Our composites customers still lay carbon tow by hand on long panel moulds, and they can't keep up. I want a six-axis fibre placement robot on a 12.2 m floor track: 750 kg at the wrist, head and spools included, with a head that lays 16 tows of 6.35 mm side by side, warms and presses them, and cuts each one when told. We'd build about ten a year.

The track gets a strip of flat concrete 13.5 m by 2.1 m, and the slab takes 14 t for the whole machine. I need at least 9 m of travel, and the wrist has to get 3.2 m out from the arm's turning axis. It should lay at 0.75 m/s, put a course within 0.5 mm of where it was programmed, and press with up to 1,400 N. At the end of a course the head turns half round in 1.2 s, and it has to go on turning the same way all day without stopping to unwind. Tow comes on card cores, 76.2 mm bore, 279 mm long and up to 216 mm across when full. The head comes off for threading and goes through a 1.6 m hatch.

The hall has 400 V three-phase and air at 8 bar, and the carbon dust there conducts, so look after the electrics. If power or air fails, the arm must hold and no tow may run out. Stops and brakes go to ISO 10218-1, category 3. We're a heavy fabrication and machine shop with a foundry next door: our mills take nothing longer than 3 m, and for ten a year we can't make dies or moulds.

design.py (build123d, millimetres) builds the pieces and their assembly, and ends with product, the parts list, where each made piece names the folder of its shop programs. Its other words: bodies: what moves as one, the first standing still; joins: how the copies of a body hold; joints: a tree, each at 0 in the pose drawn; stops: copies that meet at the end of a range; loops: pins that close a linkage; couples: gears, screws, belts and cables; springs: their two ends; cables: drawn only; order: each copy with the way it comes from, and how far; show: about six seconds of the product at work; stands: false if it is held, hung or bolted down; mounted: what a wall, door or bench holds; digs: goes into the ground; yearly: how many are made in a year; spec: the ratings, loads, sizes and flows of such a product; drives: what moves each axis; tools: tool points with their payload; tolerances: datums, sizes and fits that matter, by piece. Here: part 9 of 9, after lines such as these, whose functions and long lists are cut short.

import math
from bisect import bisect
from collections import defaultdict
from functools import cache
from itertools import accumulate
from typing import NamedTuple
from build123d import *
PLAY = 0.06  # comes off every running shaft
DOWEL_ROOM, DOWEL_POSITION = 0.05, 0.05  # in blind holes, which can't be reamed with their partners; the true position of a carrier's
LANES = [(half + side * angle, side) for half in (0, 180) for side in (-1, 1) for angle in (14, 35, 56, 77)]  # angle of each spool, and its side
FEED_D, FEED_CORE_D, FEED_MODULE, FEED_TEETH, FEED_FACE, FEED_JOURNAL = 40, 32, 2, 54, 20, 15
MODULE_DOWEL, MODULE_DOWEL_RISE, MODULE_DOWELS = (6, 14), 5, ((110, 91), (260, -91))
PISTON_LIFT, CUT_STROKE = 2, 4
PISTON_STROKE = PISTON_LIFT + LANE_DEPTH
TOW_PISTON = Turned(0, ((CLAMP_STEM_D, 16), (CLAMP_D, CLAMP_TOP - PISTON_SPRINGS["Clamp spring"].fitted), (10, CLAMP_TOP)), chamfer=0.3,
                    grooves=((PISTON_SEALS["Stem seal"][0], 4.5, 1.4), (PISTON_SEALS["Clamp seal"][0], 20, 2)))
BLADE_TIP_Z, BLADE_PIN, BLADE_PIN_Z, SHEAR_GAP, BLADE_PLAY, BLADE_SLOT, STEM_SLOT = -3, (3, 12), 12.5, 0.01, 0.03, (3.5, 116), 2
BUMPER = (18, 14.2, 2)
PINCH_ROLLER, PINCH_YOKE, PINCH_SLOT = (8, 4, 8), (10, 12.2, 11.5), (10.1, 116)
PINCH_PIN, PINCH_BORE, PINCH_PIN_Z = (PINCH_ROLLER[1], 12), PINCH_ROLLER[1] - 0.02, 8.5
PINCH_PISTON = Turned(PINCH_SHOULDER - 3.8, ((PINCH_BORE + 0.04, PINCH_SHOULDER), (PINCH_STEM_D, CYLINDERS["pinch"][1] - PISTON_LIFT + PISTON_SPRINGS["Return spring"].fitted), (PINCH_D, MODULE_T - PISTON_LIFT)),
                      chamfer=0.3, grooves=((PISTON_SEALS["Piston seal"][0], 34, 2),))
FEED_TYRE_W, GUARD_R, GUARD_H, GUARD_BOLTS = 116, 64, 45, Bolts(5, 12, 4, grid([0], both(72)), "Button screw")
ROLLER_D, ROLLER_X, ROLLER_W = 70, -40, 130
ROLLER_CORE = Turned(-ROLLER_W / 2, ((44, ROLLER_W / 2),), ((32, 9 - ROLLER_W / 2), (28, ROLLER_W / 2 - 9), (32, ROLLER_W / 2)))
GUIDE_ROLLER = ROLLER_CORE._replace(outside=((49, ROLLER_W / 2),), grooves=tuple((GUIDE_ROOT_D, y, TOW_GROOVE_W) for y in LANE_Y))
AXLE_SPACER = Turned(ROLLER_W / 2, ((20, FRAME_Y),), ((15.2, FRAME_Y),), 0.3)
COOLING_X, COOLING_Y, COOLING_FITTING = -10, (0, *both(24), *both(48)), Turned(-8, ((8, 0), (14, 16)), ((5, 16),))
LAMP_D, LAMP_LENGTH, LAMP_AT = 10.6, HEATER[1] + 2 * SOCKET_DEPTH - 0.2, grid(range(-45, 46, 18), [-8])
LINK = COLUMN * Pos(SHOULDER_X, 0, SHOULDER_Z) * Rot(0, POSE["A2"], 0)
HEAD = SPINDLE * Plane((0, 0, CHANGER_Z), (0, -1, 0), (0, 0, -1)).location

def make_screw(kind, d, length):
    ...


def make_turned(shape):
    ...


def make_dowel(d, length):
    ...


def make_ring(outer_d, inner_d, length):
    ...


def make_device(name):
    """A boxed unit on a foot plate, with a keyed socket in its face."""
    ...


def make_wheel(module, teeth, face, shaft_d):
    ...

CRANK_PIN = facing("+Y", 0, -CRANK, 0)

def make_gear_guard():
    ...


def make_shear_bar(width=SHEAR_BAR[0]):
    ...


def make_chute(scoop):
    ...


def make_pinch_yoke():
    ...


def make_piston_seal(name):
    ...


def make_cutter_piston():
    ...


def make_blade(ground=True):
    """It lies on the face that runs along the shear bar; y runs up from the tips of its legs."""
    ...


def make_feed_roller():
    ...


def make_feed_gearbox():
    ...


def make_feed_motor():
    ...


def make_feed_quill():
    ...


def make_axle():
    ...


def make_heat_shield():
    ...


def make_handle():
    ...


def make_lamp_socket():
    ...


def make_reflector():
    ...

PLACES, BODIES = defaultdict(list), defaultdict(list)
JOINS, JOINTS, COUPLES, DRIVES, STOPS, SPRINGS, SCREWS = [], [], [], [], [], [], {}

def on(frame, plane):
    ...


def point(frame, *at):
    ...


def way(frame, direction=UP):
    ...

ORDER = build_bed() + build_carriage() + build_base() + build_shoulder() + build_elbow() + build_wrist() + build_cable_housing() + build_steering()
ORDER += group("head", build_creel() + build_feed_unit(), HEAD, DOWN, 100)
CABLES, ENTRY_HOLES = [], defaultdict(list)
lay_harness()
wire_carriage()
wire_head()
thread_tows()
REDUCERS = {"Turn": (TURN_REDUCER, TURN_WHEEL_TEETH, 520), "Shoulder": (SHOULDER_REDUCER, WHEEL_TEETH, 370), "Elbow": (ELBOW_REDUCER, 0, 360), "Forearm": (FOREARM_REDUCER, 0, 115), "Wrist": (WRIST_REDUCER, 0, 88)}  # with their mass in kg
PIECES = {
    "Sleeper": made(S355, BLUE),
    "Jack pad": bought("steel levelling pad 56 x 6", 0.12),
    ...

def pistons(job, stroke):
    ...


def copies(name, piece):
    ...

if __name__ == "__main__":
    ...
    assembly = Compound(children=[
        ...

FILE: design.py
        *copies("Tow piston", make_turned(TOW_PISTON)),  # Tow piston
        *copies("Cutter piston", make_cutter_piston()),  # Cutter piston
        *copies("Blade", make_blade()),  # Blade
        *copies("Blade pin", make_dowel(*BLADE_PIN)),  # Blade pin
        *copies("Shear bar", make_shear_bar()),  # Shear bar
        *copies("Cutter bumper", make_ring(*BUMPER)),  # Cutter bumper
        *copies("Pinch piston", make_turned(PINCH_PISTON)),  # Pinch piston

        *copies("Pinch yoke", make_pinch_yoke()),  # Pinch yoke
        *copies("Pinch roller", make_ring(PINCH_ROLLER[0], PINCH_ROLLER[1] + PLAY / 2, PINCH_ROLLER[2])),  # Pinch roller
        *copies("Pinch pin", make_dowel(*PINCH_PIN)),  # Pinch pin
        *copies("Module dowel", make_dowel(*MODULE_DOWEL)),  # Module dowel
        *copies("Scoop", make_chute(scoop=True)),  # Scoop
        *copies("Chute", make_chute(scoop=False)),  # Chute
        *copies("Piston seal", make_piston_seal("Piston seal")),  # Piston seal
        *copies("Cutter seal", make_piston_seal("Cutter seal")),  # Cutter seal
        *copies("Clamp seal", make_piston_seal("Clamp seal")),  # Clamp seal
        *copies("Stem seal", make_piston_seal("Stem seal")),  # Stem seal
        *copies("Feed roller", make_feed_roller()),  # Feed roller
        *copies("Feed tyre", make_ring(FEED_D, FEED_CORE_D + 0.1, FEED_TYRE_W)),  # Feed tyre
        *copies("Gear guard", make_gear_guard()),  # Gear guard
        *copies("Feed gear", make_wheel(FEED_MODULE, FEED_TEETH, FEED_FACE, FEED_JOURNAL)),  # Feed gear
        *copies("Feed gearbox", make_feed_gearbox()),  # Feed gearbox
        *copies("Feed motor", make_feed_motor()),  # Feed motor
        *copies("Feed quill", make_feed_quill()),  # Feed quill
        *copies("Roller core", make_turned(ROLLER_CORE)),  # Roller core
        *copies("Guide roller", make_turned(GUIDE_ROLLER)),  # Guide roller
        *copies("Roller tyre", make_ring(ROLLER_D, ROLLER_CORE.outside[0][0] + 0.1, ROLLER_W)),  # Roller tyre
        *copies("Axle", make_axle()),  # Axle
        *copies("Axle spacer", make_turned(AXLE_SPACER)),  # Axle spacer
        *copies("Reflector", make_reflector()),  # Reflector
        *copies("Heat shield", make_heat_shield()),  # Heat shield
        *copies("Heater handle", make_handle()),  # Heater handle
        *copies("Lamp socket", make_lamp_socket()),  # Lamp socket
        *copies("Cooling fitting", make_turned(COOLING_FITTING)),  # Cooling fitting
        *copies("Heater terminal", make_device("Heater terminal")),  # Heater terminal
        *copies("Quartz lamp", make_ring(LAMP_D - 0.2, 0, LAMP_LENGTH)),  # Quartz lamp
        *copies("Anchor M20x30", make_screw("Anchor", 20, 30)),  # Anchor M20x30
        *copies("Bolt M12x70", make_screw("Bolt", 12, 70)),  # Bolt M12x70
        *copies("Bolt M20x40", make_screw("Bolt", 20, 40)),  # Bolt M20x40
        *copies("Bolt M24x80", make_screw("Bolt", 24, 80)),  # Bolt M24x80
        *copies("Button screw M5x10", make_screw("Button screw", 5, 10)),  # Button screw M5x10
        *copies("Button screw M5x12", make_screw("Button screw", 5, 12)),  # Button screw M5x12
        *copies("Button screw M5x16", make_screw("Button screw", 5, 16)),  # Button screw M5x16
        *copies("Button screw M6x12", make_screw("Button screw", 6, 12)),  # Button screw M6x12
        *copies("Button screw M6x16", make_screw("Button screw", 6, 16)),  # Button screw M6x16
        *copies("Button screw M6x20", make_screw("Button screw", 6, 20)),  # Button screw M6x20
        *copies("Button screw M8x16", make_screw("Button screw", 8, 16)),  # Button screw M8x16
        *copies("Button screw M10x20", make_screw("Button screw", 10, 20)),  # Button screw M10x20
        *copies("Screw M3x6", make_screw("Screw", 3, 6)),  # Screw M3x6
        *copies("Screw M3x10", make_screw("Screw", 3, 10)),  # Screw M3x10
        *copies("Screw M4x6", make_screw("Screw", 4, 6)),  # Screw M4x6
        *copies("Screw M4x12", make_screw("Screw", 4, 12)),  # Screw M4x12
        *copies("Screw M4x25", make_screw("Screw", 4, 25)),  # Screw M4x25
        *copies("Screw M5x10", make_screw("Screw", 5, 10)),  # Screw M5x10
        *copies("Screw M5x12", make_screw("Screw", 5, 12)),  # Screw M5x12
        *copies("Screw M5x16", make_screw("Screw", 5, 16)),  # Screw M5x16
        *copies("Screw M5x20", make_screw("Screw", 5, 20)),  # Screw M5x20
        *copies("Screw M5x25", make_screw("Screw", 5, 25)),  # Screw M5x25
        *copies("Screw M5x50", make_screw("Screw", 5, 50)),  # Screw M5x50
        *copies("Screw M6x10", make_screw("Screw", 6, 10)),  # Screw M6x10
        *copies("Screw M6x16", make_screw("Screw", 6, 16)),  # Screw M6x16
        *copies("Screw M6x20", make_screw("Screw", 6, 20)),  # Screw M6x20
        *copies("Screw M6x25", make_screw("Screw", 6, 25)),  # Screw M6x25
        *copies("Screw M6x30", make_screw("Screw", 6, 30)),  # Screw M6x30
        *copies("Screw M6x80", make_screw("Screw", 6, 80)),  # Screw M6x80
        *copies("Screw M8x16", make_screw("Screw", 8, 16)),  # Screw M8x16
        *copies("Screw M8x25", make_screw("Screw", 8, 25)),  # Screw M8x25
        *copies("Screw M8x35", make_screw("Screw", 8, 35)),  # Screw M8x35
        *copies("Screw M10x20", make_screw("Screw", 10, 20)),  # Screw M10x20
        *copies("Screw M10x35", make_screw("Screw", 10, 35)),  # Screw M10x35
        *copies("Screw M10x40", make_screw("Screw", 10, 40)),  # Screw M10x40
        *copies("Screw M10x45", make_screw("Screw", 10, 45)),  # Screw M10x45
        *copies("Screw M10x90", make_screw("Screw", 10, 90)),  # Screw M10x90
        *copies("Screw M10x110", make_screw("Screw", 10, 110)),  # Screw M10x110
        *copies("Screw M12x30", make_screw("Screw", 12, 30)),  # Screw M12x30
        *copies("Screw M12x35", make_screw("Screw", 12, 35)),  # Screw M12x35
        *copies("Screw M12x40", make_screw("Screw", 12, 40)),  # Screw M12x40
        *copies("Screw M12x45", make_screw("Screw", 12, 45)),  # Screw M12x45
        *copies("Screw M12x110", make_screw("Screw", 12, 110)),  # Screw M12x110
        *copies("Screw M12x120", make_screw("Screw", 12, 120)),  # Screw M12x120
        *copies("Screw M12x130", make_screw("Screw", 12, 130)),  # Screw M12x130
        *copies("Screw M14x45", make_screw("Screw", 14, 45)),  # Screw M14x45
        *copies("Screw M14x55", make_screw("Screw", 14, 55)),  # Screw M14x55
        *copies("Screw M16x50", make_screw("Screw", 16, 50)),  # Screw M16x50
        *copies("Screw M16x60", make_screw("Screw", 16, 60)),  # Screw M16x60
        *copies("Screw M20x55", make_screw("Screw", 20, 55)),  # Screw M20x55
        *copies("Screw M20x70", make_screw("Screw", 20, 70)),  # Screw M20x70
    ])

product = {
    "name": "Fibre placement robot on a floor track",
    "yearly": 10,
    "pieces": {name: entry if "bought" in entry else {"folder": name.lower().replace(" ", "_").replace("-", "_"), **entry} for name, entry in PIECES.items()},
    "bodies": BODIES,
    "joins": JOINS,
    "joints": JOINTS,
    "loops": [{"between": ["piston rod", "link"], "at": point(on(LINK, CRANK_PIN)), "axis": way(on(LINK, CRANK_PIN))}],
    "couples": COUPLES,
    "stops": STOPS,
    "springs": SPRINGS,
    "drives": DRIVES,
    "tools": [{"on": "Changer master-1", "at": point(HEAD), "payload_kg": 750}],  # the head counts toward this
    # Supply, from the CNC cabinet through the energy chains to the terminal strip on the carriage:
    #   400 V drive outputs, 32 A rated and 95 A peak each: A1 to A3 (two motors each); 20 A and 60 A for the two track motors, A4 and A5; 9 A and 27 A for A6.
    #     Each motor has a power cable, which also carries its brake pair, and a resolver cable of its own all the way back to its drive.
    #   24 V 40 A from the power supply, which hangs on the circuit breaker, all through the fuse block: 2 x 10 A for the brakes, through the brake modules; 10 A for the head
    #     controller, its valve islands, the 16 brake valves and the changer's lock valve; 2 A each for the safety relay, the front box, the arm box, the signal lamp, and the sled
    #     (greaser, reference switch).
    #   5 V 1 A from each sensor board: read heads A1 to A3 (front box), A4 to A6 (arm box), dancer sensors (head); each dancer sets the valve of its own spool's brake.
    #   230 V 25 A from the breaker's residual-current pole, through the head contactor, the power slip ring and the changer's contacts: feed servo and quartz lamps,
    #     both switched by the head controller; the heater terminal has a thermal cut-out.
    #   Earth from the terminal strip: a stud each on cabinet and door, a lug on the sled, a core in each motor cable, and through the slip ring to head plate and reflector.
    #   Air by a hose in the signal chain to the air unit on the sled; from there 7 and 12 bar through the union: changer lock, regulator, spool brakes, take-up motors,
    #     compaction cylinder, valve islands, reflector.
    # The stop button lies in both channels of the safety relay, in series with the cell's fixed stop buttons, gate switches and pendant, which come by a cable of their own in the
    # signal chain. The relay drops the head contactor (lamps and feed) and the air unit's dump valve, and has the drives brake; its delayed contacts then drop the brake modules and the torque.
    # Each axis has its own brake module, with a switch in each pole of the brakes (ISO 10218-1, category 3). The axis' drive works the two by separate channels, and reads both back:
    # it opens its brakes only once it holds the load, and any drive fault, or one switch that sticks, shuts them and bars a restart.
    # The counterbalance's pressure switch stops the arm under 110 bar.
    "cables": CABLES,
    "order": ORDER,
    "show": [
        {"move": {"track": 1200, "A1": -75, "A2": 5, "A3": 22, "A4": -30, "A5": -18, "A6": 80}, "seconds": 1.5},
        {"move": {"compaction": 10, **pistons("pinch", PISTON_STROKE), "feed": 360}, "seconds": 0.4},
        {"move": {"track": 5400, "feed": 4000, "compaction roller": 2400, **{f"{reel} {k + 1}": 1440 for reel in ("spool", "take-up") for k in range(len(LANES))}}, "seconds": 2, "steady": True},
        {"move": {**pistons("cut", CUT_STROKE), **pistons("clamp", PISTON_STROKE), **pistons("pinch", 0), "compaction": 0}, "seconds": 0.3},
        {"move": {**pistons("cut", 0), "A2": -8, "A3": 32, "A5": -15, "A6": 260}, "seconds": 1},
        {"move": {"track": 0, "A1": 0, "A2": 0, "A3": 0, "A4": 0, "A5": 0, "A6": 360, **pistons("clamp", 0)}, "seconds": 2},
    ],
    "tolerances": {**{f"{name} carrier": {"features": [{"at": point(Pos(*at, size.length)), "position": DOWEL_POSITION} for at in size.dowels]} for name, (size, *_) in REDUCERS.items()},
                   "together": [["Splice plate", "Beam"], ["Steering plate", "Steering housing"], ["Guide tray", "Tow module"]]},  # their dowel holes are reamed as pairs
    "stands": False,
    "mounted": [name for name in BODIES["bed"] if name.startswith(("Anchor", "Grout"))],
    "digs": [name for name in BODIES["bed"] if name.startswith("Anchor")],
    "spec": {"grams": 1000 * (4740 + 450 + 7500), "volts": 400},
}
